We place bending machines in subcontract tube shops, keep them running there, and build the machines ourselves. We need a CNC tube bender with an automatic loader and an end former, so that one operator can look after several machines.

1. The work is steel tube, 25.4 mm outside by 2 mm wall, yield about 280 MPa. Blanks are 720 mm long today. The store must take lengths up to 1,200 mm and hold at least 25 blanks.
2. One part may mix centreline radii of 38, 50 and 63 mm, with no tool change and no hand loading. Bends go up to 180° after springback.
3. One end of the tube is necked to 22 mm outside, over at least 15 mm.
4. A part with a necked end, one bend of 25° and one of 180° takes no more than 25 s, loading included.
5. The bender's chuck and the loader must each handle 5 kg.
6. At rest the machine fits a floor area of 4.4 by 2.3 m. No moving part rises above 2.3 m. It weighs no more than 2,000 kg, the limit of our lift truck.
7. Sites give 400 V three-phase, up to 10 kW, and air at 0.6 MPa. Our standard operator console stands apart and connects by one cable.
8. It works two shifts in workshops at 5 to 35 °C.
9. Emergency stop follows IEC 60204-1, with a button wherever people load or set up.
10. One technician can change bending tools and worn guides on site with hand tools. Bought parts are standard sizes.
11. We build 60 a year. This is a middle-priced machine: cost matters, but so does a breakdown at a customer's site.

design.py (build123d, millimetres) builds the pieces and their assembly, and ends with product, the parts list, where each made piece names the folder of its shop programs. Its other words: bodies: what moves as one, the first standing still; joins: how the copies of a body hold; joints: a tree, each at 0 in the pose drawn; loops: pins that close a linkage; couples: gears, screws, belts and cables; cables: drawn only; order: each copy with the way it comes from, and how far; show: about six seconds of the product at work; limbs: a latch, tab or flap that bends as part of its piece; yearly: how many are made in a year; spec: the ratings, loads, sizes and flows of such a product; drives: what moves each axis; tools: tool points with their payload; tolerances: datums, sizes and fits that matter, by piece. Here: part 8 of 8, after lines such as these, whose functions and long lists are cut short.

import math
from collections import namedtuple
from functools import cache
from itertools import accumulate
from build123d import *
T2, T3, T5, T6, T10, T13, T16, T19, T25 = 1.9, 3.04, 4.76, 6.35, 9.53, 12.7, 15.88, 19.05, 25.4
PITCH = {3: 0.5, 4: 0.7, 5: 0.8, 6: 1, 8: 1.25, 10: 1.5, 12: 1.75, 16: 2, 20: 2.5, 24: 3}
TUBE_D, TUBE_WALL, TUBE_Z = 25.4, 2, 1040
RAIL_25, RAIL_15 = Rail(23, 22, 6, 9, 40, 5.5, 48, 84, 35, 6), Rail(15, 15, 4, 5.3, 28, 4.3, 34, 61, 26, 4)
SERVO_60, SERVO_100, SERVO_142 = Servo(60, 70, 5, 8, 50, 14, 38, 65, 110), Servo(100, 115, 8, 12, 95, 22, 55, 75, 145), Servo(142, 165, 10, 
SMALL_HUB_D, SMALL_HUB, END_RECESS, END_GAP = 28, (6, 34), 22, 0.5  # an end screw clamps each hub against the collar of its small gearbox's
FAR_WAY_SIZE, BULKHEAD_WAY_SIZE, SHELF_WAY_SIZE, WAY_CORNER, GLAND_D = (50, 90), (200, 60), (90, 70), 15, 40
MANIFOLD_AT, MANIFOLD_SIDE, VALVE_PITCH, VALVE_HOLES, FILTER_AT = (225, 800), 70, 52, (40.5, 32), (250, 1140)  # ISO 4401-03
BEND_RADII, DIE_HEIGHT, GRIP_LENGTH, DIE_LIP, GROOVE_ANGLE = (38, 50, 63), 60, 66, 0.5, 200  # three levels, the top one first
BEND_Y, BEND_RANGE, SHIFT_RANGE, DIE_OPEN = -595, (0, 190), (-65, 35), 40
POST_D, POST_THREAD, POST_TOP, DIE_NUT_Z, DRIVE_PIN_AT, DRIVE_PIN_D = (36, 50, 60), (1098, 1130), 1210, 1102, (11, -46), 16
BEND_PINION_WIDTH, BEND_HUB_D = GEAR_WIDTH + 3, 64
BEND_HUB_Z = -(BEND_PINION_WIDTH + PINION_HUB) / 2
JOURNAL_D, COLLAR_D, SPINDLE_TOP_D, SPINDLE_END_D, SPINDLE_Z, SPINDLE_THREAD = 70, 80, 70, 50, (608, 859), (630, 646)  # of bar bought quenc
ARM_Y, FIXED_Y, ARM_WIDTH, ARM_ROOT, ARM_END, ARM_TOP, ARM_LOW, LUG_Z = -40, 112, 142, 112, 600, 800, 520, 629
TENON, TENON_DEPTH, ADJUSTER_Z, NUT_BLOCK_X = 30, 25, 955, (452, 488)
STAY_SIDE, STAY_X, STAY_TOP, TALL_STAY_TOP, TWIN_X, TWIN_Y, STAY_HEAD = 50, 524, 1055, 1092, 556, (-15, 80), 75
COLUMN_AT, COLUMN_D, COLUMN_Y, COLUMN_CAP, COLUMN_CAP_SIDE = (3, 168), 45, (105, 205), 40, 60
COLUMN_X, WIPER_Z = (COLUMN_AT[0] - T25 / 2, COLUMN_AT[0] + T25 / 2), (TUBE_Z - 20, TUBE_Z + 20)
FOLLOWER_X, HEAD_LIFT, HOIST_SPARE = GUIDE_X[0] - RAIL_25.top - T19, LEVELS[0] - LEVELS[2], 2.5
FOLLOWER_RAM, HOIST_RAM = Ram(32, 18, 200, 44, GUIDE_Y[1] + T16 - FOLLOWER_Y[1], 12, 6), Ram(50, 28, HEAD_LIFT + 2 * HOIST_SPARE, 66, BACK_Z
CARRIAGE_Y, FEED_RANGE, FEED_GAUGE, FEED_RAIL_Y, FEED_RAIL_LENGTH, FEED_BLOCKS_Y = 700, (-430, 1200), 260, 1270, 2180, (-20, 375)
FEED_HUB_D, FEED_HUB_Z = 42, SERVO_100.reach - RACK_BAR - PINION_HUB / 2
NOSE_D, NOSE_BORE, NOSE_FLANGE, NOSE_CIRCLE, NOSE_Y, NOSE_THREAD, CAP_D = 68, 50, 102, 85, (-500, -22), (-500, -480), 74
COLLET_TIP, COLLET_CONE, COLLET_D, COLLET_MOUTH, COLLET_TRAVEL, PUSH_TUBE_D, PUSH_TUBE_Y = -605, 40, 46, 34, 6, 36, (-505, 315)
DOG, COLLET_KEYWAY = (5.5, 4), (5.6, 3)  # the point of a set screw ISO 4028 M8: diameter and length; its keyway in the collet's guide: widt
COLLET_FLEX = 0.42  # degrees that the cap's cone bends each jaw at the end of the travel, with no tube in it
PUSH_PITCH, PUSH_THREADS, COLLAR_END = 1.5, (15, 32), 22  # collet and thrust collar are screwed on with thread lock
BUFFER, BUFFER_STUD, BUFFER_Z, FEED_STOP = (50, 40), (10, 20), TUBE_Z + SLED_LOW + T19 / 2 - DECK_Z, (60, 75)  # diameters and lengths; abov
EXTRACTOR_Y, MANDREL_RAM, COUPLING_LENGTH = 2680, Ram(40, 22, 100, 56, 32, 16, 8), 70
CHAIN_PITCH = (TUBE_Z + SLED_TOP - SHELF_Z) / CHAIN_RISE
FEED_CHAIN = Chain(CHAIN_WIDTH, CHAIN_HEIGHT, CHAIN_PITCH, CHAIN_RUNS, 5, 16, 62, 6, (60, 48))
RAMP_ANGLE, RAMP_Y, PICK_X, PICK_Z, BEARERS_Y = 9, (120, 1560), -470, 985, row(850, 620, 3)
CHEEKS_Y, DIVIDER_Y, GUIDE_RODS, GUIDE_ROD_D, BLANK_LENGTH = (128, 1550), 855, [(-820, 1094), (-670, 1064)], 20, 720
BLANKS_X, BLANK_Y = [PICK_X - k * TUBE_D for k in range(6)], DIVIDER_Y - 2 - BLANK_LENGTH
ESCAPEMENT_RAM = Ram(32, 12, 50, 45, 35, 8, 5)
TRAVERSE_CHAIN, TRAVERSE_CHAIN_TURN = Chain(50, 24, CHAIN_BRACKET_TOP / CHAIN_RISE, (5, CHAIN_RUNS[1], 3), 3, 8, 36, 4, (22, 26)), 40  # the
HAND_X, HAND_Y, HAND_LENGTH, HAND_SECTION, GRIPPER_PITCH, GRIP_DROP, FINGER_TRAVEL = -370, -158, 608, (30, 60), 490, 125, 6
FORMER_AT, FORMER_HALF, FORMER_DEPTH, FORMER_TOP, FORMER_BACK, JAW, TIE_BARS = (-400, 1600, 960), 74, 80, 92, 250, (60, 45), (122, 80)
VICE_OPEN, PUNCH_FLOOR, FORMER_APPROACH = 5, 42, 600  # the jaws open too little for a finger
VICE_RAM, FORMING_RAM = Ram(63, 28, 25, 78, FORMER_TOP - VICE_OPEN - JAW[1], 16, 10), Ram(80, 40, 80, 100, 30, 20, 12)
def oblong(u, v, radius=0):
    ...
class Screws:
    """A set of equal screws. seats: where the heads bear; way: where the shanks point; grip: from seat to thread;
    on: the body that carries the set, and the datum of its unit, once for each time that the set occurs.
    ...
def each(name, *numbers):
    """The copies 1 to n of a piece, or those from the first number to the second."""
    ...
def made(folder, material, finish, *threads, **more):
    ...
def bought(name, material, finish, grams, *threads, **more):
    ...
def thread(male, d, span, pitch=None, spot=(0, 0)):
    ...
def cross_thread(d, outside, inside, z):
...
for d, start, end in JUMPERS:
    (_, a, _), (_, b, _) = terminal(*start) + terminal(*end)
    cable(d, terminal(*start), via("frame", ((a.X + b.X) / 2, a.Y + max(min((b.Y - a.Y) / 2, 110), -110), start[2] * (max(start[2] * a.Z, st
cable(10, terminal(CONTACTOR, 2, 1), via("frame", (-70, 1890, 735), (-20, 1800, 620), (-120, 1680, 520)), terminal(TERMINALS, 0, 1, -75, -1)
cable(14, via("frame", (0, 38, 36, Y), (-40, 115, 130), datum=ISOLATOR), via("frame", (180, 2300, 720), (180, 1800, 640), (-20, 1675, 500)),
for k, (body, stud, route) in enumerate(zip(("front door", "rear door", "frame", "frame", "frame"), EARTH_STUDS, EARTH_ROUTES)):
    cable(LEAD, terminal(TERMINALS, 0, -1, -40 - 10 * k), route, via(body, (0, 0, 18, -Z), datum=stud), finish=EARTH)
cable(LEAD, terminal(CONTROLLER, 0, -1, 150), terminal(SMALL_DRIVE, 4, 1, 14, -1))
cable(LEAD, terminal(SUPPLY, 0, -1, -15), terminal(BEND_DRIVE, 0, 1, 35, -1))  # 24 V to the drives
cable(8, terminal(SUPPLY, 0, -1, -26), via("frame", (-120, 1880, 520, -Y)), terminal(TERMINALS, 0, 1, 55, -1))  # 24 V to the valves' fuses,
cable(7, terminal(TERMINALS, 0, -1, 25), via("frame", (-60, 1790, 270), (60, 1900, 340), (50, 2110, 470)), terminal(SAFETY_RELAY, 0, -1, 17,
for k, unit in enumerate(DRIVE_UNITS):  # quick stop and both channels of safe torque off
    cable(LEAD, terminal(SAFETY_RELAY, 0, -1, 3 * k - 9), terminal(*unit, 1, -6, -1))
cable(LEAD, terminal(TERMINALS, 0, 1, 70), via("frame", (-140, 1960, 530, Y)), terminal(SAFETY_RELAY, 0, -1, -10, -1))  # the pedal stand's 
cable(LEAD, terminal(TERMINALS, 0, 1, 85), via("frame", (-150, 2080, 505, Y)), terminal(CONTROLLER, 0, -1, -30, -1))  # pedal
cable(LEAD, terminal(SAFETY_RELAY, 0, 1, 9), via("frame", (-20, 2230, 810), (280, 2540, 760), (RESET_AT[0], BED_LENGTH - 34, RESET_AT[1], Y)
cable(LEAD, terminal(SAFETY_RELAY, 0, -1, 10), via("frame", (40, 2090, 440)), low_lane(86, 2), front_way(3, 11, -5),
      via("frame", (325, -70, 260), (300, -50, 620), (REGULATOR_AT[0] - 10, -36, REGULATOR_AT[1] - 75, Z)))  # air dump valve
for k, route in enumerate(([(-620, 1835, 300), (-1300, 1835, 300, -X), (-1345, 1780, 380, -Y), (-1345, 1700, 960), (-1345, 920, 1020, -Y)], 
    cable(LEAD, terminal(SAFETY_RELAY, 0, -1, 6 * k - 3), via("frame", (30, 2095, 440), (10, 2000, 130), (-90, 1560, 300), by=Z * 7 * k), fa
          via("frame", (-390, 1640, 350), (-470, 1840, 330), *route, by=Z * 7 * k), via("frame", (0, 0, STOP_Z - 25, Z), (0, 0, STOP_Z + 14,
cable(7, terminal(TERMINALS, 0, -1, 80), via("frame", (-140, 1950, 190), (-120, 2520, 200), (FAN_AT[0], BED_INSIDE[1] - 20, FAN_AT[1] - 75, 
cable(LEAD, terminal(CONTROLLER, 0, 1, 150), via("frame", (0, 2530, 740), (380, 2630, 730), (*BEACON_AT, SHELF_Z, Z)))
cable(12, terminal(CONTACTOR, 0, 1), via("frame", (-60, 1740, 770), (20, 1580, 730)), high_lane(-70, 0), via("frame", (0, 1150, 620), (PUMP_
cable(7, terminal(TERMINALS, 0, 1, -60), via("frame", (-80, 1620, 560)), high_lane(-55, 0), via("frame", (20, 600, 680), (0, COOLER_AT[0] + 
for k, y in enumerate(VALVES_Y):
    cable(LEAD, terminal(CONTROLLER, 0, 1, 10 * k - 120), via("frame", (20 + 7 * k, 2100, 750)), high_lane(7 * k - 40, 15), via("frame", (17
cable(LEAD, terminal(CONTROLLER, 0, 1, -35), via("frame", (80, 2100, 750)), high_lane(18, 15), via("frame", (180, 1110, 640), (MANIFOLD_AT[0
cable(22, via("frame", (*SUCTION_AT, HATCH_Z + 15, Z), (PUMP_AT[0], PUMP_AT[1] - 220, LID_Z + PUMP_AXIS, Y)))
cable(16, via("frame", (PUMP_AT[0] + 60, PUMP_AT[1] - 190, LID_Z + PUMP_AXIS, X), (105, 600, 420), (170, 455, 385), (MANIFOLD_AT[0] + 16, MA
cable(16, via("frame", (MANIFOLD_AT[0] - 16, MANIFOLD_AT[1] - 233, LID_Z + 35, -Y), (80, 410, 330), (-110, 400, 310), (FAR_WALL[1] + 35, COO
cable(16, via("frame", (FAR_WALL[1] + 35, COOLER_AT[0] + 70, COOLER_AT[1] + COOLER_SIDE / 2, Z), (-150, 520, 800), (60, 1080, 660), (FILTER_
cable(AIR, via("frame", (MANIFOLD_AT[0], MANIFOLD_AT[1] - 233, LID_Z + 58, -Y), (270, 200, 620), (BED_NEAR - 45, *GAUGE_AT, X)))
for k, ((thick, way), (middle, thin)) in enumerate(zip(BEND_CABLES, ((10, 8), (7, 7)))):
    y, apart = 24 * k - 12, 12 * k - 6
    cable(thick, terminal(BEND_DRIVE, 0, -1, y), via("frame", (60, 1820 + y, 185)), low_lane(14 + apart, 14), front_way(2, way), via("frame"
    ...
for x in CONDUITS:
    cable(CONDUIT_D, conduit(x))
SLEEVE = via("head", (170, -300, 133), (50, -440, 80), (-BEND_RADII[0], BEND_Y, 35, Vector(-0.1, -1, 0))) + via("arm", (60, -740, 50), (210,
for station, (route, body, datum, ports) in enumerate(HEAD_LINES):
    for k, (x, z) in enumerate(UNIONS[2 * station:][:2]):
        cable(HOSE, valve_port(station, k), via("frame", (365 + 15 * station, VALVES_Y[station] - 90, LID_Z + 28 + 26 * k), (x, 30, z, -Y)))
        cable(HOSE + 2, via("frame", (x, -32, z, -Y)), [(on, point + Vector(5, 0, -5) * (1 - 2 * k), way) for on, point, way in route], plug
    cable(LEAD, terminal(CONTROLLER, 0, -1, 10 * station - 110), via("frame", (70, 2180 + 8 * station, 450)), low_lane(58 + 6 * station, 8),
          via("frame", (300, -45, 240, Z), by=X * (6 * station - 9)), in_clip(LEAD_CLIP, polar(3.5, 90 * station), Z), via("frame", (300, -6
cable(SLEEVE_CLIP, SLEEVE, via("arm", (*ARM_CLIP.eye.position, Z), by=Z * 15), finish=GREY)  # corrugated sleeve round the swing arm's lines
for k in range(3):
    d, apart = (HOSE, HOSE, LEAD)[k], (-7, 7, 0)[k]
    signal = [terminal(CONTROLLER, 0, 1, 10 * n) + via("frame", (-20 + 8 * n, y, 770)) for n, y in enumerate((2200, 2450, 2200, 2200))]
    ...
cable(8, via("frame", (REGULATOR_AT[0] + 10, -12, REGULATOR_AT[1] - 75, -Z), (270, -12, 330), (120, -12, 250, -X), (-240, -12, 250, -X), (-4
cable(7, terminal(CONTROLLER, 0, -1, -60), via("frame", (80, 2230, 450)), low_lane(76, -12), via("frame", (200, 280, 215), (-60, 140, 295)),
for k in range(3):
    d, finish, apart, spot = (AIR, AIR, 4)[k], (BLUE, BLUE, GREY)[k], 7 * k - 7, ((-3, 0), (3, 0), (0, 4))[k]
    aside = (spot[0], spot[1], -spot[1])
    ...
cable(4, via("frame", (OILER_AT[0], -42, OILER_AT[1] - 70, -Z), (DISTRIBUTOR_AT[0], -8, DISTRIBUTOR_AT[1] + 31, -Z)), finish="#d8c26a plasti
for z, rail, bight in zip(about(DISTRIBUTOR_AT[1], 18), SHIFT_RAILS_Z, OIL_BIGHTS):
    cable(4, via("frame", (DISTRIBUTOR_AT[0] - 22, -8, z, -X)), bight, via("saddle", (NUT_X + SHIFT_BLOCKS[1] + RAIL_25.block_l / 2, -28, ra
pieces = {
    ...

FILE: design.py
    "Cable gland": bought("cable gland M40 x 1.5 with strain relief, long thread, for 19 to 28", "PA6", "black plastic", 60, thread(True, GLAND_D, (0, -28), 1.5)),
    "Twin gland": bought("cable gland M40 x 1.5 with strain relief, long thread, two-hole seal for 13 and 7", "PA6", "black plastic", 65, thread(True, GLAND_D, (0, -28), 1.5)),
    "Line clip": bought("cushioned P-clip DIN 3016 for 12", "steel", "zinc steel", 6),
    "Bundle clip": bought("cushioned P-clip DIN 3016 for 20", "steel", "zinc steel", 9),
    "Sleeve clip": bought("cushioned P-clip DIN 3016 for 32", "steel", "zinc steel", 14),
    "Gland nut": bought("gland lock nut M40 x 1.5", "PA6", "black plastic", 8, thread(False, GLAND_D, (0, 7), 1.5)),
    "Wall edging": bought("edge protection strip, 255 long", "rubber EPDM", "black rubber", 10),
    "Bulkhead edging": bought("edge protection strip, 495 long", "rubber EPDM", "black rubber", 19),
    "Shelf edging": bought("edge protection strip, 295 long", "rubber EPDM", "black rubber", 11),
    "Earth stud": bought("weld-on earth stud M6 x 18 with nuts and toothed washers", "steel", "zinc steel", 10),
    "Isolator": bought(MAIN_SWITCH, "PA6", "dark grey plastic", 280),
    "Isolator handle": bought(MAIN_SWITCH, "PA6", "#a8202c plastic", 50),
    "Reset button": bought("push button M16, 1 NO, 24 V", "brass", "#1d4a86 plastic", 25, thread(True, 16, (0, -14))),
    "Tank tub": made("tank_tub", S235, SLATE),
    "Tank end": made("tank_end", S235, SLATE),
    "Tank skid": made("tank_skid", S235, SLATE),
    "Tank lid": made("tank_lid", S235, SLATE),
    "Hatch gasket": made("hatch_gasket", "rubber NBR", "black rubber"),
    "Hatch cover": made("hatch_cover", S235, SLATE),
    "Suction strainer": bought("suction strainer 125 micron, 25 l/min, on a 22 mm stand pipe", "steel", "zinc steel", 350),
    "Suction grommet": bought("push-in pipe grommet 22 for a 30 hole", "rubber NBR", "black rubber", 8),
    "Tank boss": made("tank_boss", S235, SLATE),
    "Drain plug": bought("magnetic drain plug M16 with bonded seal", "steel", "zinc steel", 50, thread(True, 16, (0, -16))),
    "Oil level glass": bought("oil level glass M16 with bonded seal", "PA6", "clear", 8, thread(True, 16, (0, -16))),
    "Pump unit": bought("vane pump 16 l/min 140 bar with relief valve, on a three-phase motor 400 V 4 kW", "cast iron", "#1d4a86 paint", 48000),
    "Manifold": bought("bar manifold ISO 4401-03, 8 stations, with dump valve", "steel", "zinc steel", 15000, *[thread(False, 5, (MANIFOLD_SIDE, MANIFOLD_SIDE - 11), spot=(s.X - MANIFOLD_AT[0], s.Y - MANIFOLD_AT[1])) for s in VALVE_SCREWS.seats]),
    "Reducing valve": bought("sandwich pressure reducing valve ISO 4401-03, 20 to 140 bar", "cast iron", "zinc steel", 1300),
    "Throttle valve": bought("sandwich twin throttle check valve ISO 4401-03", "cast iron", "zinc steel", 1200),
    "Solenoid valve": bought("4/3 directional valve ISO 4401-03, closed centre, 24 V 30 W", "cast iron", BLACK, 1900),
    "Hoist valve": bought("4/3 proportional valve ISO 4401-03 with amplifier, 24 V 30 W", "cast iron", BLACK, 2200),
    "Follower valve": bought("4/3 proportional valve ISO 4401-03 with amplifier, 16 l/min, 24 V 30 W", "cast iron", BLACK, 2200),
    "Return filter": bought("tank-top return filter 25 micron with filler and breather", "aluminium", "aluminium", 1400),
    "Oil cooler": bought("air-blast oil cooler 3 kW at 30 K with fan 230 V 130 W", "aluminium", BLACK, 9000),
    "Cabinet fan": bought("filter fan 150 x 150, 230 V 25 W", "aluminium", BLACK, 700),
    "Control tray": made("control_tray", S235, "zinc steel"),
    "Bend drive": bought("servo drive 400 V 3 kW, 12 A, 30 A peak, braking resistor, dynamic brake, brake output, quick stop, safe torque off", "aluminium", "dark grey plastic", 3300),
    "Feed drive": bought("servo drive 230 V 1 kW, 7.6 A, 23 A peak, braking resistor, dynamic brake, quick stop, safe torque off", "aluminium", "dark grey plastic", 1700),
    "Small drive": bought("servo drive 230 V 400 W, 2.8 A, 10 A peak, brake output, quick stop, safe torque off", "aluminium", "dark grey plastic", 900),
    "Terminal row": bought("terminal block row with fuses and earth bar, 40 ways, 32 A", "PA6", "grey plastic", 700),
    "Main breaker": bought("moulded-case circuit breaker 400 V 32 A", "PA6", "light grey plastic", 800),
    "Pump breaker": bought("overload and short-circuit breaker 400 V, 6.3 to 10 A", "PA6", "light grey plastic", 300),
    "Supply breaker": bought("miniature circuit breaker 230 V C 6 A", "PA6", "light grey plastic", 120),
    "Contactor": bought("contactor 400 V 32 A, coil 24 V", "PA6", "light grey plastic", 450),
    "Power supply": bought("power supply 230 V to 24 V 20 A", "aluminium", "aluminium", 1200),
    "Safety relay": bought("two-channel safety relay 24 V, monitored reset, 4 instant and 2 off-delayed contacts of 6 A", "PA6", "yellow plastic", 350),
    "Motion PLC": bought("motion PLC 24 V, 8 bus axes, 40 inputs, 32 outputs of 2 A in four groups, 2 analogue inputs, 2 analogue outputs", "PC", "dark grey plastic", 1300),
    "Shift rail": bought(GUIDE_25, "bearing steel", BRIGHT, 1410),
    "Shift block": bought(GUIDE_25, "bearing steel", BRIGHT, 510, *block_threads(RAIL_25)),
    "Shift buffer": bought("polyurethane buffer 24 x 10, 95 Shore A, on a steel sleeve", "steel", "black rubber", 12),
    "Shift bracket": made("shift_bracket", S235, DARK),
    "Shift gearbox": bought(SHIFT_MOTOR, "steel", "aluminium", 900),
    "Shift motor": bought(SHIFT_MOTOR, "steel", BLACK, 1300),
    "Shift shaft": bought(SHIFT_MOTOR, "steel", BRIGHT, 100),
    "Shift coupling": bought("keyed clamp coupling 14 to 12", "aluminium", "aluminium", 90),
    "Ball screw": bought(BALL_SCREW, "steel", BRIGHT, 750, thread(True, 15, (63, 77), 1)),
    "Support nut": bought("self-locking bearing nut M15 x 1", "steel", OXIDE, 20, thread(False, 15, (0, 8), 1)),
    "Ball nut": bought(BALL_SCREW, "steel", BRIGHT, 600, *[thread(False, 6, (19, 10), spot=c[:2]) for c in oblong(36, 36)]),
    "Screw support": bought("fixed-end support bearing unit 15, paired angular contact", "steel", OXIDE, 450),
    "Saddle": made("saddle", S235, DARK),
    "Saddle ledge": made("saddle_ledge", S235, DARK),
    "Hoist rail": bought(GUIDE_25, "bearing steel", BRIGHT, 1510),
    "Hoist block": bought(GUIDE_25, "bearing steel", BRIGHT, 510, *block_threads(RAIL_25)),
    "Hoist cylinder": bought(HOIST_CYLINDER, "steel", BLACK, 3600),
    "Hoist rod": bought(HOIST_CYLINDER, "steel", "chrome", 1300, rod_thread(HOIST_RAM)),
    "Head back": made("head_back", S235, DARK),
    "Case top": made("case_top", S235, DARK),
    "Case bottom": made("case_bottom", S235, DARK),
    "Case side": made("case_side", S235, DARK),
    "Case front": made("case_front", S235, DARK),
    "Case pillar": made("case_pillar", C45, OXIDE),
    "Head knee": made("head_knee", S235, DARK),
    "Knee plate": made("knee_plate", S235, DARK),
    "Nose cover": made("nose_cover", S235, STEEL_GREY),
    "Bearing cartridge": made("bearing_cartridge", C45, OXIDE),
    "Taper roller bearing outer ring": bought(TAPER_BEARING, "bearing steel 100Cr6", BRIGHT, 290),
    "Taper roller bearing inner ring": bought(TAPER_BEARING, "bearing steel 100Cr6", BRIGHT, 590),
    "Spindle seal": bought("radial shaft seal 80 x 110 x 10", "rubber NBR", "black rubber", 60),
    "Bend spindle": made("bend_spindle", ALLOY, BRIGHT, thread(True, 56, SPINDLE_THREAD, 2)),
    "Gear key": bought("parallel key DIN 6885 A 20 x 12 x 56", "steel C45", BRIGHT, 97),
    "Arm key": bought("parallel key DIN 6885 A 20 x 12 x 70", "steel C45", BRIGHT, 124),
    "Bearing nut": made("bearing_nut", C45, BRIGHT, thread(False, 56, (0, 17), 2)),
    "Spindle gear": made("spindle_gear", ALLOY, BRIGHT),
    "Cone spacer": made("cone_spacer", C45, BRIGHT),
    "Idler gear": made("idler_gear", ALLOY, BRIGHT),
    "Idler outer ring": bought(IDLER_BEARING, "bearing steel 100Cr6", BRIGHT, 430),
    "Idler inner ring": bought(IDLER_BEARING, "bearing steel 100Cr6", BRIGHT, 300),
    "Idler spacer": made("idler_spacer", C45, OXIDE),
    "Idler axle": made("idler_axle", ALLOY, OXIDE),
    "Bend pinion": made("bend_pinion", ALLOY, BRIGHT, cross_thread(BEND_HUB_SCREW.d, BEND_HUB_D, SERVO_142.shaft, BEND_HUB_Z)),
    "Bend gearbox": bought(BEND_MOTOR, "steel", BLACK, 16000),
    "Bend motor": bought(BEND_MOTOR, "steel", BLACK, 12500),
    "Bend shaft": bought(BEND_MOTOR, "steel", BRIGHT, 1200),
    "Arm top": made("arm_top", S235, STEEL_GREY),
    "Arm lug": made("arm_lug", S235, STEEL_GREY),
    "Arm side": made("arm_side", S235, STEEL_GREY),
    "Arm cover": made("arm_cover", ALUMINIUM, STEEL_GREY),
    "Arm dowel": bought("hardened pull dowel ISO 8735 12 m6 x 40", "bearing steel 100Cr6", BRIGHT, 33),
    "Arm end": made("arm_end", S235, DARK),
    "Arm web": made("arm_web", S235, STEEL_GREY),
    "Fixed arm side": made("fixed_arm_side", S235, DARK),
    "Fixed arm top": made("fixed_arm_top", S235, DARK),
    "Gib": made("gib", BRONZE, "#e3c3a8 bronze"),
    "Wear strip": made("wear_strip", BRONZE, "bronze"),
    "Die slide": made("die_slide", C45, OXIDE),
    "Slide track": made("slide_track", C45, "steel"),
    "Slide fork": made("slide_fork", C45, OXIDE),
    "Link": made("link", C45, OXIDE),
    "Rocker cheek": made("rocker_cheek", C45, OXIDE),
    "Link pin": bought("hardened dowel pin ISO 8734 20 m6 x 50", "bearing steel 100Cr6", BRIGHT, 120),
    "Link bush": bought("graphite-plugged bronze bush 20 x 28 x 19, 100 MPa", "bronze", "bronze", 42),
    "Rocker bush": bought("graphite-plugged bronze bush 25 x 33 x 50, 100 MPa", "bronze", "bronze", 135),
    "Rocker spacer": made("rocker_spacer", C45, OXIDE),
    "Pivot pin": made("pivot_pin", ALLOY, BRIGHT),
    "Pivot spacer": made("pivot_spacer", BRONZE, "bronze"),
    "Die cylinder": bought(DIE_CYLINDER, "steel", BLACK, 2170),
    "Die cylinder rod": bought(DIE_CYLINDER, "steel", "chrome", 950),
    "Die holder": made("die_holder", C45, "#55575e paint"),
    "Keeper": made("keeper", C45, OXIDE),
    "Nut block": made("nut_block", C45, "steel", {"male": False, "d": 20, "pitch": 2.5, "from": [NUT_BLOCK_X[0], 0, ADJUSTER_Z], "to": [NUT_BLOCK_X[1], 0, ADJUSTER_Z]}),
    "Adjuster nut": {"bought": "ISO4035 M20"},
    "Die seat": made("die_seat", C45, STEEL_GREY),
    "Die post": made("die_post", ALLOY, "steel", thread(True, 33, POST_THREAD, 2)),
    "Drive pin": made("drive_pin", ALLOY, BRIGHT),
    "Top bend die": made("top_bend_die", ALLOY, "steel"),
    "Middle bend die": made("middle_bend_die", ALLOY, "steel"),
    "Bottom bend die": made("bottom_bend_die", ALLOY, "steel"),
    "Die spacer": made("die_spacer", C45, OXIDE),
    "Die nut": made("die_nut", C45, OXIDE, thread(False, 33, (0, 20), 2)),
    "Top clamp die": made("top_clamp_die", ALLOY, "steel"),
    "Middle clamp die": made("middle_clamp_die", ALLOY, "steel"),
    "Bottom clamp die": made("bottom_clamp_die", ALLOY, "steel"),
    "Follower guide": made("follower_guide", C45, DARK),
    "Guide tenon": made("guide_tenon", C45, OXIDE),
    "Follower rail": bought(GUIDE_25, "bearing steel", BRIGHT, 1250),
    "Follower block": bought(GUIDE_25, "bearing steel", BRIGHT, 510, *block_threads(RAIL_25)),
    "Follower plate": made("follower_plate", C45, OXIDE),
    "Top pressure die": made("top_pressure_die", ALLOY, "steel"),
    "Middle pressure die": made("middle_pressure_die", ALLOY, "steel"),
    "Bottom pressure die": made("bottom_pressure_die", ALLOY, "steel"),
    "Follower bracket": made("follower_bracket", S235, DARK),
    "Follower cylinder": bought(FOLLOWER_CYLINDER, "steel", BLACK, 2260),
    "Follower rod": bought(FOLLOWER_CYLINDER, "steel", "chrome", 650, rod_thread(FOLLOWER_RAM)),
    "Stay foot": made("stay_foot", S235, STEEL_GREY),
    "Twin stay foot": made("twin_stay_foot", S235, DARK),
    "Stay post": made("stay_post", S235, "#55575e paint", thread(False, 16, (STAY_TOP - ARM_TOP - T19, STAY_TOP - ARM_TOP - T19 - 24))),
    "Tall stay post": made("tall_stay_post", S235, "#55575e paint", thread(False, 16, (TALL_STAY_TOP - ARM_TOP - T19, TALL_STAY_TOP - ARM_TOP - T19 - 24))),
    "Stay frame": made("stay_frame", S235, DARK),
    "Stay head": made("stay_head", C45, OXIDE, thread(True, 16, (-20, -4))),
    "Wiper column": made("wiper_column", S235, DARK),
    "Column foot": made("column_foot", S235, DARK),
    "Column cap": made("column_cap", C45, "steel", thread(False, 16, (0, COLUMN_CAP))),
    "Column stud": {"bought": "ROD M16x40"},
    "Wiper arm": made("wiper_arm", C45, "copper", thread(False, 16, (WIPER_Z[1], WIPER_Z[1] - 24), spot=COLUMN_AT)),
    "Wiper die": made("wiper_die", BRONZE, "bronze"),
    "Feed rail": bought(GUIDE_25, "bearing steel", "#5a5a58 steel", 7000),
    "Feed block": bought(GUIDE_25, "bearing steel", BRIGHT, 510, *block_threads(RAIL_25)),
    "Feed rack": made("feed_rack", C45, OXIDE),
    "Feed buffer": bought("polyurethane buffer 50 x 40, 80 Shore A, on a steel plate with stud M10", "steel", "black rubber", 150, thread(True, BUFFER_STUD[0], (0, -BUFFER_STUD[1]))),
    "Feed stop": made("feed_stop", S235, DARK),
    "Carriage plate": made("carriage_plate", S235, DARK),
    "Headstock": made("headstock", S235, DARK),
    "Headstock dowel": bought("hardened pull dowel ISO 8735 10 m6 x 32", "bearing steel 100Cr6", BRIGHT, 18),

    "Chuck outer ring": bought(CHUCK_BEARINGS, "bearing steel 100Cr6", BRIGHT, 240),
    "Chuck inner ring": bought(CHUCK_BEARINGS, "bearing steel 100Cr6", BRIGHT, 180),
    "Chuck spindle": made("chuck_spindle", ALLOY, OXIDE, thread(True, 55, (194, 205), 2)),
    "Chuck nut": bought("self-locking bearing nut KMK 11, M55 x 2", "steel", OXIDE, 160, thread(False, 55, (0, 11), 2)),
    "Chuck key": bought("parallel key DIN 6885 A 14 x 9 x 25", "steel C45", BRIGHT, 22),
    "Chuck pulley": bought("timing pulley 5MGT 60 teeth for a 25 belt, bored 50 and keyed", "aluminium", "aluminium", 410),
    "Pulley circlip": bought("circlip DIN 471 50 x 2", "spring steel", OXIDE, 10),
    "Motor pulley": bought("timing pulley 5MGT 30 teeth for a 25 belt, bored 14 and keyed", "steel", OXIDE, 350),
    "Timing belt": bought("timing belt 470-5MGT-25", "rubber CR", "black rubber", 45),
    "Turn bracket": made("turn_bracket", S235, DARK),
    "Washer strip": made("washer_strip", S235, OXIDE),
    "Small gearbox": bought(SMALL_SERVO, "steel", "aluminium", 1000),
    "Small motor": bought(SMALL_SERVO, "steel", BLACK, 1600),
    "Small shaft": bought(SMALL_SERVO, "steel", BRIGHT, 100, thread(False, END_SCREWS.d, (SMALL_HUB[1] - END_GAP, SMALL_HUB[1] - END_GAP - 11))),
    "Feed gearbox": bought(FEED_MOTOR, "steel", "aluminium", 3200),
    "Feed motor": bought(FEED_MOTOR, "steel", BLACK, 4500),
    "Feed shaft": bought(FEED_MOTOR, "steel", BRIGHT, 280),
    "Feed pinion": made("feed_pinion", ALLOY, BRIGHT, cross_thread(FEED_HUB_SCREW.d, FEED_HUB_D, SERVO_100.shaft, FEED_HUB_Z)),
    "Nose tube": made("nose_tube", C45, OXIDE, thread(True, 64, NOSE_THREAD, 2)),
    "Collet cap": made("collet_cap", ALLOY, "steel", thread(False, 64, NOSE_THREAD, 2),
                       *[{"male": False, "d": s.d, "pitch": PITCH[s.d], "from": [CAP_D / 2, 0, s.seats[0].Z], "to": [inside / 2, 0, s.seats[0].Z]} for s, inside in ((CAP_LOCK, 64), (COLLET_KEY, COLLET_D))]),
    "Collet": made("collet", ALLOY, BRIGHT, thread(False, PUSH_TUBE_D, (PUSH_TUBE_Y[0], PUSH_TUBE_Y[0] + PUSH_THREADS[0]), PUSH_PITCH)),
    "Push tube": made("push_tube", S235, BRIGHT, *[thread(True, PUSH_TUBE_D, (y, y + way * (length + 8)), PUSH_PITCH) for y, way, length in zip(PUSH_TUBE_Y, (1, -1), PUSH_THREADS)]),
    "Thrust collar": made("thrust_collar", ALLOY, BRIGHT, thread(False, PUSH_TUBE_D, (-COLLAR_END, PUSH_THREADS[1] - COLLAR_END), PUSH_PITCH)),
    "Shaft circlip": bought("circlip DIN 471 45 x 1.75", "spring steel", OXIDE, 8),
    "Bore circlip": bought("circlip DIN 472 75 x 2.5", "spring steel", OXIDE, 20),
    "Thrust inner ring": bought(RELEASE_BEARING, "bearing steel 100Cr6", BRIGHT, 110),
    "Thrust outer ring": bought(RELEASE_BEARING, "bearing steel 100Cr6", BRIGHT, 135),
    "Thrust ring": made("thrust_ring", C45, OXIDE),
    "Trunnion": bought("hardened pull dowel ISO 8735 10 m6 x 24", "bearing steel 100Cr6", BRIGHT, 13),
    "Closer bar": made("closer_bar", C45, DARK),
    "Closer lever": made("closer_lever", C45, OXIDE),
    "Fulcrum pin": bought("hardened dowel pin ISO 8734 20 m6 x 120", "bearing steel 100Cr6", BRIGHT, 295),
    "Lever pin": bought("hardened dowel pin ISO 8734 12 m6 x 120", "bearing steel 100Cr6", BRIGHT, 106),
    "Anchor pin": bought("hardened dowel pin ISO 8734 12 m6 x 45", "bearing steel 100Cr6", BRIGHT, 40),
    "Lever spacer": made("lever_spacer", BRONZE, "bronze"),
    "Collet cylinder": bought(COLLET_CYLINDER, "steel", OXIDE, 1900),
    "Collet cylinder rod": bought(COLLET_CYLINDER, "steel", "chrome", 650),
    "Extractor base": made("extractor_base", S235, BLACK),
    "Extractor upright": made("extractor_upright", S235, BLACK),
    "Extractor gusset": made("extractor_gusset", S235, BLACK),
    "Mandrel cylinder": bought(MANDREL_CYLINDER, "steel", BLACK, 2500),
    "Mandrel cylinder rod": bought(MANDREL_CYLINDER, "steel", "chrome", 700, rod_thread(MANDREL_RAM)),
    "Rod coupling": made("rod_coupling", C45, OXIDE),
    "Chain foot": bought(DRAG_CHAIN, "PA6-GF30", "#3a3a3a plastic", 130),
    "Chain head": bought(DRAG_CHAIN, "PA6-GF30", "#3a3a3a plastic", 130),
    "Chain link": bought(DRAG_CHAIN, "PA6-GF30", "#3a3a3a plastic", 85),
    "Stand leg": made("stand_leg", S235, WHITE),
    "Valve box pad": made("valve_box_pad", S235, WHITE),
    "End rail": made("end_rail", S235, WHITE),
    "Long rail": made("long_rail", S235, WHITE),
    "Leg sole": made("leg_sole", S235, WHITE),
    "Stand foot nut": {"bought": "ISO4035 M16"},
    "Stand foot": bought("levelling foot M16 x 100, steel base 100, 800 kg", "steel", "#a87860 paint", 520, thread(True, 16, (30, 125))),
    "Cap plate": made("cap_plate", S235, WHITE),
    "Tapped pad": made("tapped_pad", S235, WHITE),
    "Knee brace": made("knee_brace", S235, WHITE),
    "Back strip": made("back_strip", S235, WHITE),
    "Stand tie": made("stand_tie", S235, WHITE),
    "Roof end tube": made("roof_end_tube", S235, WHITE),
    "Roof far tube": made("roof_far_tube", S235, WHITE),
    "Roof middle tube": made("roof_middle_tube", S235, WHITE),
    "Roof near tube": made("roof_near_tube", S235, WHITE),
    "Ramp bearer": made("ramp_bearer", S235, WHITE),
    "Magazine ramp": made("magazine_ramp", STAINLESS, "stainless steel"),
    "Magazine cheek": made("magazine_cheek", S235, WHITE),
    "Guide rod": made("guide_rod", STAINLESS, "stainless steel"),
    "Length divider": made("length_divider", S235, DARK),
    "Divider boss": made("divider_boss", S235, DARK),
    "Tube blank": bought("steel tube blank 25.4 x 2 x 720", "steel", "steel", 830, prop=True),
    "Escapement bracket": made("escapement_bracket", S235, DARK),
    "Escapement cylinder": bought(AIR_CYLINDER, "aluminium", "#55575e paint", 420),
    "Escapement rod": bought(AIR_CYLINDER, "steel", "chrome", 160, rod_thread(ESCAPEMENT_RAM)),
    "Tube lifter": made("tube_lifter", S235, "zinc steel"),
    "Lifter vee": made("lifter_vee", S235, "zinc steel"),
    "Lifter nut": {"bought": "ISO4035 M8"},
    "Air valve box": bought("enclosed air valve terminal, two 5/2 valves and 8 sensor inputs, 24 V 6 W", "steel", WHITE, 2600),
    "Travel rail": bought(GUIDE_15, "bearing steel", BRIGHT, 1800),
    "Travel block": bought(GUIDE_15, "bearing steel", BRIGHT, 180, *block_threads(RAIL_15)),
    "Travel buffer": bought("polyurethane buffer 28 x 8, 95 Shore A, on a steel sleeve", "steel", "black rubber", 9),
    "Travel rack": made("travel_rack", C45, OXIDE),
    "Bridge plate": made("bridge_plate", ALUMINIUM, ANODISED),
    "Motor stool": made("motor_stool", S235, BLACK),
    "Cable tray": made("cable_tray", S235, WHITE),
    "Tow arm": made("tow_arm", S235, BLACK),
    "Conduit clamp": bought("split clamp for four corrugated conduits 20", "PA6", "#3a3a3a plastic", 60),
    "Loader pinion": made("loader_pinion", ALLOY, BRIGHT),
    "Traverse rail": bought(GUIDE_15, "bearing steel", BRIGHT, 1130),
    "Traverse block": bought(GUIDE_15, "bearing steel", BRIGHT, 180, *block_threads(RAIL_15)),
    "Traverse buffer": bought("polyurethane buffer 28 x 8, 95 Shore A, on a steel sleeve", "steel", "black rubber", 9),
    "Traverse rack": made("traverse_rack", C45, OXIDE),
    "Trolley plate": made("trolley_plate", ALUMINIUM, ANODISED),
    "Trolley upright": made("trolley_upright", ALUMINIUM, ANODISED),
    "Traverse chain foot": bought(SMALL_CHAIN, "PA6-GF30", "#3a3a3a plastic", 12),
    "Traverse chain head": bought(SMALL_CHAIN, "PA6-GF30", "#3a3a3a plastic", 12),
    "Traverse chain link": bought(SMALL_CHAIN, "PA6-GF30", "#3a3a3a plastic", 18),
    "Lift rail": bought(GUIDE_15, "bearing steel", BRIGHT, 750),
    "Lift block": bought(GUIDE_15, "bearing steel", BRIGHT, 180, *block_threads(RAIL_15)),
    "Lift buffer": bought("polyurethane buffer 28 x 8, 95 Shore A, on a steel sleeve", "steel", "black rubber", 9),
    "Lift rack": made("lift_rack", C45, OXIDE),
    "Mast": made("mast", ALUMINIUM, ANODISED),
    "Mast foot": made("mast_foot", ALUMINIUM, ANODISED),
    "Gripper beam": made("gripper_beam", "aluminium 6063-T6", "aluminium"),
    "Gripper body": bought(GRIPPER, "aluminium", "aluminium", 330),
    "Gripper jaw": bought(GRIPPER, "steel", BRIGHT, 45, *[{"male": False, "d": 4, "pitch": 0.7, "from": [29, 0, s.Z], "to": [22.5, 0, s.Z]} for s in FINGER_SCREWS.seats]),
    "Gripper finger": made("gripper_finger", ALUMINIUM, ANODISED),
    "Former table": made("former_table", S235, WHITE),
    "Table gusset": made("table_gusset", S235, WHITE),
    "Former frame": made("former_frame", C45, OXIDE),
    "Former face": made("former_face", S235, DARK),
    "Guide bush": made("guide_bush", BRONZE, "bronze"),
    "Former guard": made("former_guard", S235, WHITE),
    "Former jaw": made("former_jaw", ALLOY, "steel"),
    "Tie bar": made("tie_bar", C45, OXIDE),
    "Ram plate": made("ram_plate", S235, DARK),
    "Vice cylinder": bought(VICE_CYLINDER, "steel", BLACK, 3220),
    "Vice rod": bought(VICE_CYLINDER, "steel", "chrome", 940, rod_thread(VICE_RAM)),
    "Forming cylinder": bought(FORMING_CYLINDER, "steel", BLACK, 6000),
    "Forming rod": bought(FORMING_CYLINDER, "steel", "chrome", 2200, rod_thread(FORMING_RAM)),
    "Forming punch": made("forming_punch", ALLOY, BRIGHT),
    "Pedal base": made("pedal_base", S235, WHITE),
    "Pedal hood": made("pedal_hood", S235, WHITE),
    "Post grommet": bought("push-in cable grommet for a 20 hole", "rubber EPDM", "black rubber", 4),
    "Stop post": made("stop_post", S235, WHITE),
    "Stop plate": made("stop_plate", S235, WHITE),
    "Foot switch": bought("foot switch 1 NO, 24 V", "aluminium", BLACK, 450),
    "Stop box": bought(STOP_STATION, "ABS", "black plastic", 71),
    "Stop lid": bought(STOP_STATION, "ABS", "#e0a81c plastic", 54),
    "Stop button": bought(STOP_STATION, "PA6", "#a8202c plastic", 14),
    "Sleeve hanger": made("sleeve_hanger", S235, STEEL_GREY),
    "Chain bracket": made("chain_bracket", S235, BLACK),
}
bodies = {
    "frame": [],
    "front door": ["Door-1", "Door window-1", *each("Hinge socket leaf", 2), "Door lock-1", "Earth stud-1"],
    "rear door": ["Door-2", "Door window-2", *each("Hinge socket leaf", 3, 4), "Door lock-2", "Earth stud-2"],
    "front tongue": ["Lock handle-1", "Lock tongue-1"],
    "rear tongue": ["Lock handle-2", "Lock tongue-2"],
    "saddle": [*each("Shift block", 4), "Ball nut-1", "Saddle-1", "Saddle ledge-1", *each("Hoist rail", 2), "Hoist cylinder-1"],
    "ball screw": ["Shift shaft-1", "Shift coupling-1", "Ball screw-1", "Support nut-1"],
    "head": [*each("Hoist block", 4), "Hoist rod-1", "Head back-1", "Case top-1", "Case bottom-1", *each("Case side", 2), "Case front-1", *each("Case pillar", len(PILLARS)), *each("Head knee", 2),
             "Knee plate-1", "Nose cover-1", *each("Bearing cartridge", 2), *each("Taper roller bearing outer ring", 2), *each("Spindle seal", 2), "Idler inner ring-1",
             *each("Idler spacer", 2), "Idler axle-1", "Bend gearbox-1", "Bend motor-1", *each("Arm dowel", 5, 11), "Arm end-2", *each("Fixed arm side", 2),
             "Fixed arm top-1", *each("Gib", 3, 4), *each("Wear strip", 3, 4), *each("Pivot pin", 3, 4), *each("Pivot spacer", 5, 8), "Twin stay foot-1", "Stay post-2", "Tall stay post-1",
             "Stay frame-1", *each("Stay head", 2, 4), "Wiper column-1", "Column foot-1", "Column cap-1", "Column stud-1", "Wiper arm-1", "Wiper die-1"],
    "arm": [*each("Taper roller bearing inner ring", 2), "Bend spindle-1", "Gear key-1", "Arm key-1", "Bearing nut-1", "Spindle gear-1", *each("Cone spacer", 2), "Arm top-1", "Arm lug-1",
            *each("Arm side", 2), *each("Arm dowel", 4), "Arm cover-1", "Arm end-1", "Arm web-1", *each("Gib", 2), *each("Wear strip", 2), *each("Pivot pin", 2), *each("Pivot spacer", 4), "Die seat-1",
            "Die post-1", "Drive pin-1", "Top bend die-1", "Middle bend die-1", "Bottom bend die-1", "Die spacer-1", "Die nut-1", "Stay foot-1", "Stay post-1",
            "Stay head-1", "Sleeve hanger-1", "Sleeve clip-1"],
    "idler": ["Idler gear-1", "Idler outer ring-1"],
    "bend pinion": ["Bend pinion-1", "Bend shaft-1"],
    "clamp slide": ["Die slide-1", "Slide track-1", "Slide fork-1", "Link pin-3", "Die holder-1", *each("Keeper", 2), "Nut block-1", "Adjuster nut-1", "Top clamp die-1",
                    "Middle clamp die-1", "Bottom clamp die-1"],
    "pressure slide": ["Die slide-2", "Slide track-2", "Slide fork-2", "Link pin-6", "Die holder-2", *each("Keeper", 3, 4), "Nut block-2", "Adjuster nut-2",
                       "Follower guide-1", "Guide tenon-1", *each("Follower block", 4), "Follower bracket-1", "Follower cylinder-1"],
    "clamp link": ["Link-1", *each("Link bush", 2)],
    "pressure link": ["Link-2", *each("Link bush", 3, 4)],
    "clamp rocker": [*each("Rocker cheek", 2), *each("Link pin", 2), "Rocker bush-1", "Rocker spacer-1"],
    "pressure rocker": [*each("Rocker cheek", 3, 4), *each("Link pin", 4, 5), "Rocker bush-2", "Rocker spacer-2"],
    "clamp barrel": ["Die cylinder-1"],
    "pressure barrel": ["Die cylinder-2"],
    "clamp rod": ["Die cylinder rod-1"],
    "pressure rod": ["Die cylinder rod-2"],
    "follower": [*each("Follower rail", 2), "Follower plate-1", "Top pressure die-1", "Middle pressure die-1", "Bottom pressure die-1", "Follower rod-1"],
    "carriage": [*each("Feed block", 4), "Carriage plate-1", "Headstock-1", *each("Headstock dowel", 2), *each("Chuck outer ring", 2), "Timing belt-1", "Turn bracket-1", "Washer strip-1",
                 "Small gearbox-1", "Small motor-1", "Feed gearbox-1", "Feed motor-1", "Closer bar-1", "Fulcrum pin-1", "Anchor pin-1", *each("Lever spacer", 2),
                 "Chain head-1"],
    "chuck": [*each("Chuck inner ring", 2), "Chuck spindle-1", "Chuck nut-1", "Chuck key-1", "Chuck pulley-1", "Pulley circlip-1", "Nose tube-1", "Collet cap-1"],
    "turn pulley": ["Motor pulley-1", "Small shaft-1"],
    "bridge": [*each("Small gearbox", 2, 3), *each("Small motor", 2, 3), *each("Travel block", 4), "Bridge plate-1", "Motor stool-1", *each("Traverse rail", 2),
               *each("Traverse buffer", 4), "Tow arm-1", "Conduit clamp-2", "Traverse chain foot-1", "Bundle clip-1"],
    "trolley": ["Small gearbox-4", "Small motor-4", *each("Traverse block", 4), "Traverse rack-1", "Trolley plate-1", "Trolley upright-1", *each("Lift block", 2),
                "Chain bracket-1", "Traverse chain head-1", *each("Line clip", 2, 3)],
    "travel pinion": ["Small shaft-2", "Loader pinion-1"],
    "traverse pinion": ["Small shaft-3", "Loader pinion-2"],
    "lift pinion": ["Small shaft-4", "Loader pinion-3"],
    "feed pinion": ["Feed shaft-1", "Feed pinion-1"],
    "collet": ["Collet-1", "Push tube-1", "Thrust collar-1", "Shaft circlip-1", "Thrust inner ring-1"],
    "thrust ring": ["Bore circlip-1", "Thrust outer ring-1", "Thrust ring-1", *each("Trunnion", 2)],
    "closer lever": [*each("Closer lever", 2), "Lever pin-1"],
    "closer barrel": ["Collet cylinder-1"],
    "closer rod": ["Collet cylinder rod-1"],
    "mandrel": ["Mandrel cylinder rod-1", "Rod coupling-1"],
    "lifter": ["Tube blank-1", "Escapement rod-1", "Tube lifter-1", "Lifter vee-1", "Lifter nut-1"],
    "mast": ["Lift rail-1", *each("Lift buffer", 2), "Lift rack-1", "Mast-1", "Mast foot-1", "Gripper beam-1", *each("Gripper body", 2), "Line clip-4"],
    "front near finger": ["Gripper jaw-1", "Gripper finger-1"],
    "front far finger": ["Gripper jaw-2", "Gripper finger-2"],
    "rear near finger": ["Gripper jaw-3", "Gripper finger-3"],
    "rear far finger": ["Gripper jaw-4", "Gripper finger-4"],
    "vice": ["Former jaw-2", "Vice rod-1"],
    "ram": ["Forming rod-1", "Forming punch-1"],
}
def step(seconds, **moves):
    jaws = dict.fromkeys(COLLET_JAWS, COLLET_FLEX * moves["collet"] / COLLET_TRAVEL) if "collet" in moves else {}  # they close evenly over the collet's travel
    return {"move": {**{name.replace("_", " "): value for name, value in moves.items()}, **jaws}, "seconds": seconds}


def rolled(chain, links, run):
    return {body: now - drawn for body, now, drawn in zip(links, chain_turns(chain, run), chain_turns(chain, 0))}


def traverse(start, end):
    """The trolley runs between two places, by a link's length or less at a time, and its chain's bend rolls on."""
    count = math.ceil(abs(end - start) / TRAVERSE_CHAIN.pitch)
    places = [start + (end - start) * (k + 1) / count for k in range(count)]
    return [{"move": {"loader traverse": x, **rolled(TRAVERSE_CHAIN, TRAVERSE_BODIES, -x)}, "seconds": 0.1, "steady": True} for x in places]


def feed(start, end):
    """The carriage runs between two stations, each one link further along the drag chain's lower run."""
    way = 1 if end > start else -1
    places = [2 * CHAIN_PITCH * k for k in range(start + way, end + way, way)]
    return [{"move": {"feed": y, **rolled(FEED_CHAIN, LINK_BODIES, y)}, "seconds": 0.13, "steady": True} for y in places]


def bend(level, angle, *overrun):
    """The head brings a die onto the tube, the dies close, and the follower keeps pace with the tube that the arm draws through the open collet.
    overrun: before every bend but the last, the open collet is run further over the tube than the bend will draw it out."""
    return [step(0.3, head_shift=BEND_RADII[0] - BEND_RADII[level]), step(0.5, clamp=DIE_OPEN, pressure=DIE_OPEN), step(0.15, collet=0), *overrun,
            step(angle / 160, bend=angle, follow=BEND_RADII[level] * math.radians(angle)), step(0.15, collet=COLLET_TRAVEL), step(0.7, clamp=0, pressure=0, mandrel=MANDREL_RAM.stroke)]


# The head bends one tube while the loader has the next one's end formed; the loader then brings that one to the collet, and picks a third.
GRIP_Z = GRIPPERS[0].position.Z
FORMER_TRAVEL = (FORMER * FORMING).position.Y - FORMING_RAM.nose - FORMING_RAM.stroke - PUNCH_FLOOR - BLANK_Y - BLANK_LENGTH
GRIP, RELEASE = ({"front_near_finger": travel, "rear_near_finger": travel} for travel in (FINGER_TRAVEL, 0))
CLEAR_OF = [BEND_RADII[0] - radius - TUBE_D / 2 - 1 for radius in BEND_RADII]  # head shifts at which the tube passes each level's die, and the wiper
show += [step(0.3, collet=COLLET_TRAVEL, head_shift=CLEAR_OF[1], **GRIP), *traverse(0, FORMER_AT[0] - HAND_X), step(0.6, head_lift=DIE_HEIGHT), *feed(0, -1), *bend(1, 25, *feed(-1, -2)),
         *feed(-2, -3), step(1.3, bend=0, follow=0, mandrel=0, loader_travel=FORMER_APPROACH), step(0.45, head_shift=CLEAR_OF[2], loader_lift=FORMER_AT[2] - GRIP_Z), step(0.6, loader_travel=FORMER_TRAVEL),
         step(0.25, rotate=90, thrust_ring=-90, collet=COLLET_TRAVEL, former_vice=VICE_OPEN), step(2, head_lift=HEAD_LIFT, former_ram=FORMING_RAM.stroke), *bend(2, 180),
         step(1.6, follow=0, head_shift=CLEAR_OF[2], former_ram=0), step(1.2, bend=0, mandrel=0, rotate=0, thrust_ring=0, collet=0, former_vice=0),
         step(0.6, loader_travel=FORMER_APPROACH), step(0.45, loader_lift=0), *feed(-3, 7), step(1.3, head_shift=0, head_lift=0, loader_travel=0), *traverse(FORMER_AT[0] - HAND_X, -HAND_X),
         step(0.3, loader_lift=TUBE_Z - GRIP_Z), *feed(7, 6), step(0.15, collet=COLLET_TRAVEL, **RELEASE), step(0.3, loader_lift=0, escapement=ESCAPEMENT_RAM.stroke),
         *traverse(-HAND_X, PICK_X - HAND_X), step(0.3, loader_lift=BLANK_Z + ESCAPEMENT_RAM.stroke - GRIP_Z), step(0.15, **GRIP)]
bodies.update({body: [link] for body, link in zip(LINK_BODIES + TRAVERSE_BODIES, LINKS + SMALL_LINKS)})

product = {
    "name": "CNC tube bender with overhead loader and end former",
    "yearly": 60,
    "pieces": {**pieces, **{s.piece: {"bought": f"{STANDARDS[s.kind]} M{s.d}x{s.length}"} for s in Screws.sets if s.kind in STANDARDS},
               END_SCREWS.piece: bought("shaft end screw M5 x 10 with captive washer 20", "steel", OXIDE, 6, thread(True, END_SCREWS.d, (0, -END_SCREWS.length))),
               COLLET_KEY.piece: bought("set screw with dog point ISO 4028 M8 x 16", "steel", OXIDE, 4, thread(True, COLLET_KEY.d, (0, DOG[1] - COLLET_KEY.length))),
               GEAR_NIPPLE.piece: bought("flush grease nipple DIN 3405 M6", "steel", "zinc steel", 2, thread(True, GEAR_NIPPLE.d, (0, -GEAR_NIPPLE.length))),
               VALVE_SCREWS.piece: bought("valve stack bolt M5 x 130", "steel", OXIDE, 22, thread(True, VALVE_SCREWS.d, (22 - VALVE_SCREWS.length, -VALVE_SCREWS.length)))},
    "bodies": {body: copies + [name for s in Screws.sets for (on, _), names in zip(s.on, s.names) if on == body for name in names] for body, copies in bodies.items()},
    # Settings that screws lock (die holders, wiper, divider, belt) and the travel of pedal and stop button are not among the joints
    "joins": joins, "joints": joints, "loops": loops, "couples": couples, "limbs": limbs, "drives": drives,
    "tools": [{"on": "Collet cap-1", "at": [0, CARRIAGE_Y + COLLET_TIP, TUBE_Z], "payload_kg": 5},
              {"on": "Gripper beam-1", "at": list((GRIPPERS[0].position + GRIPPERS[1].position) / 2), "payload_kg": 5}],
    "cables": cables, "order": order, "show": show,
    "tolerances": {"together": [["Headstock", "Carriage plate"]]},
    "spec": {"grams": 1800000, "volts": 400, "watts": 10000},
}
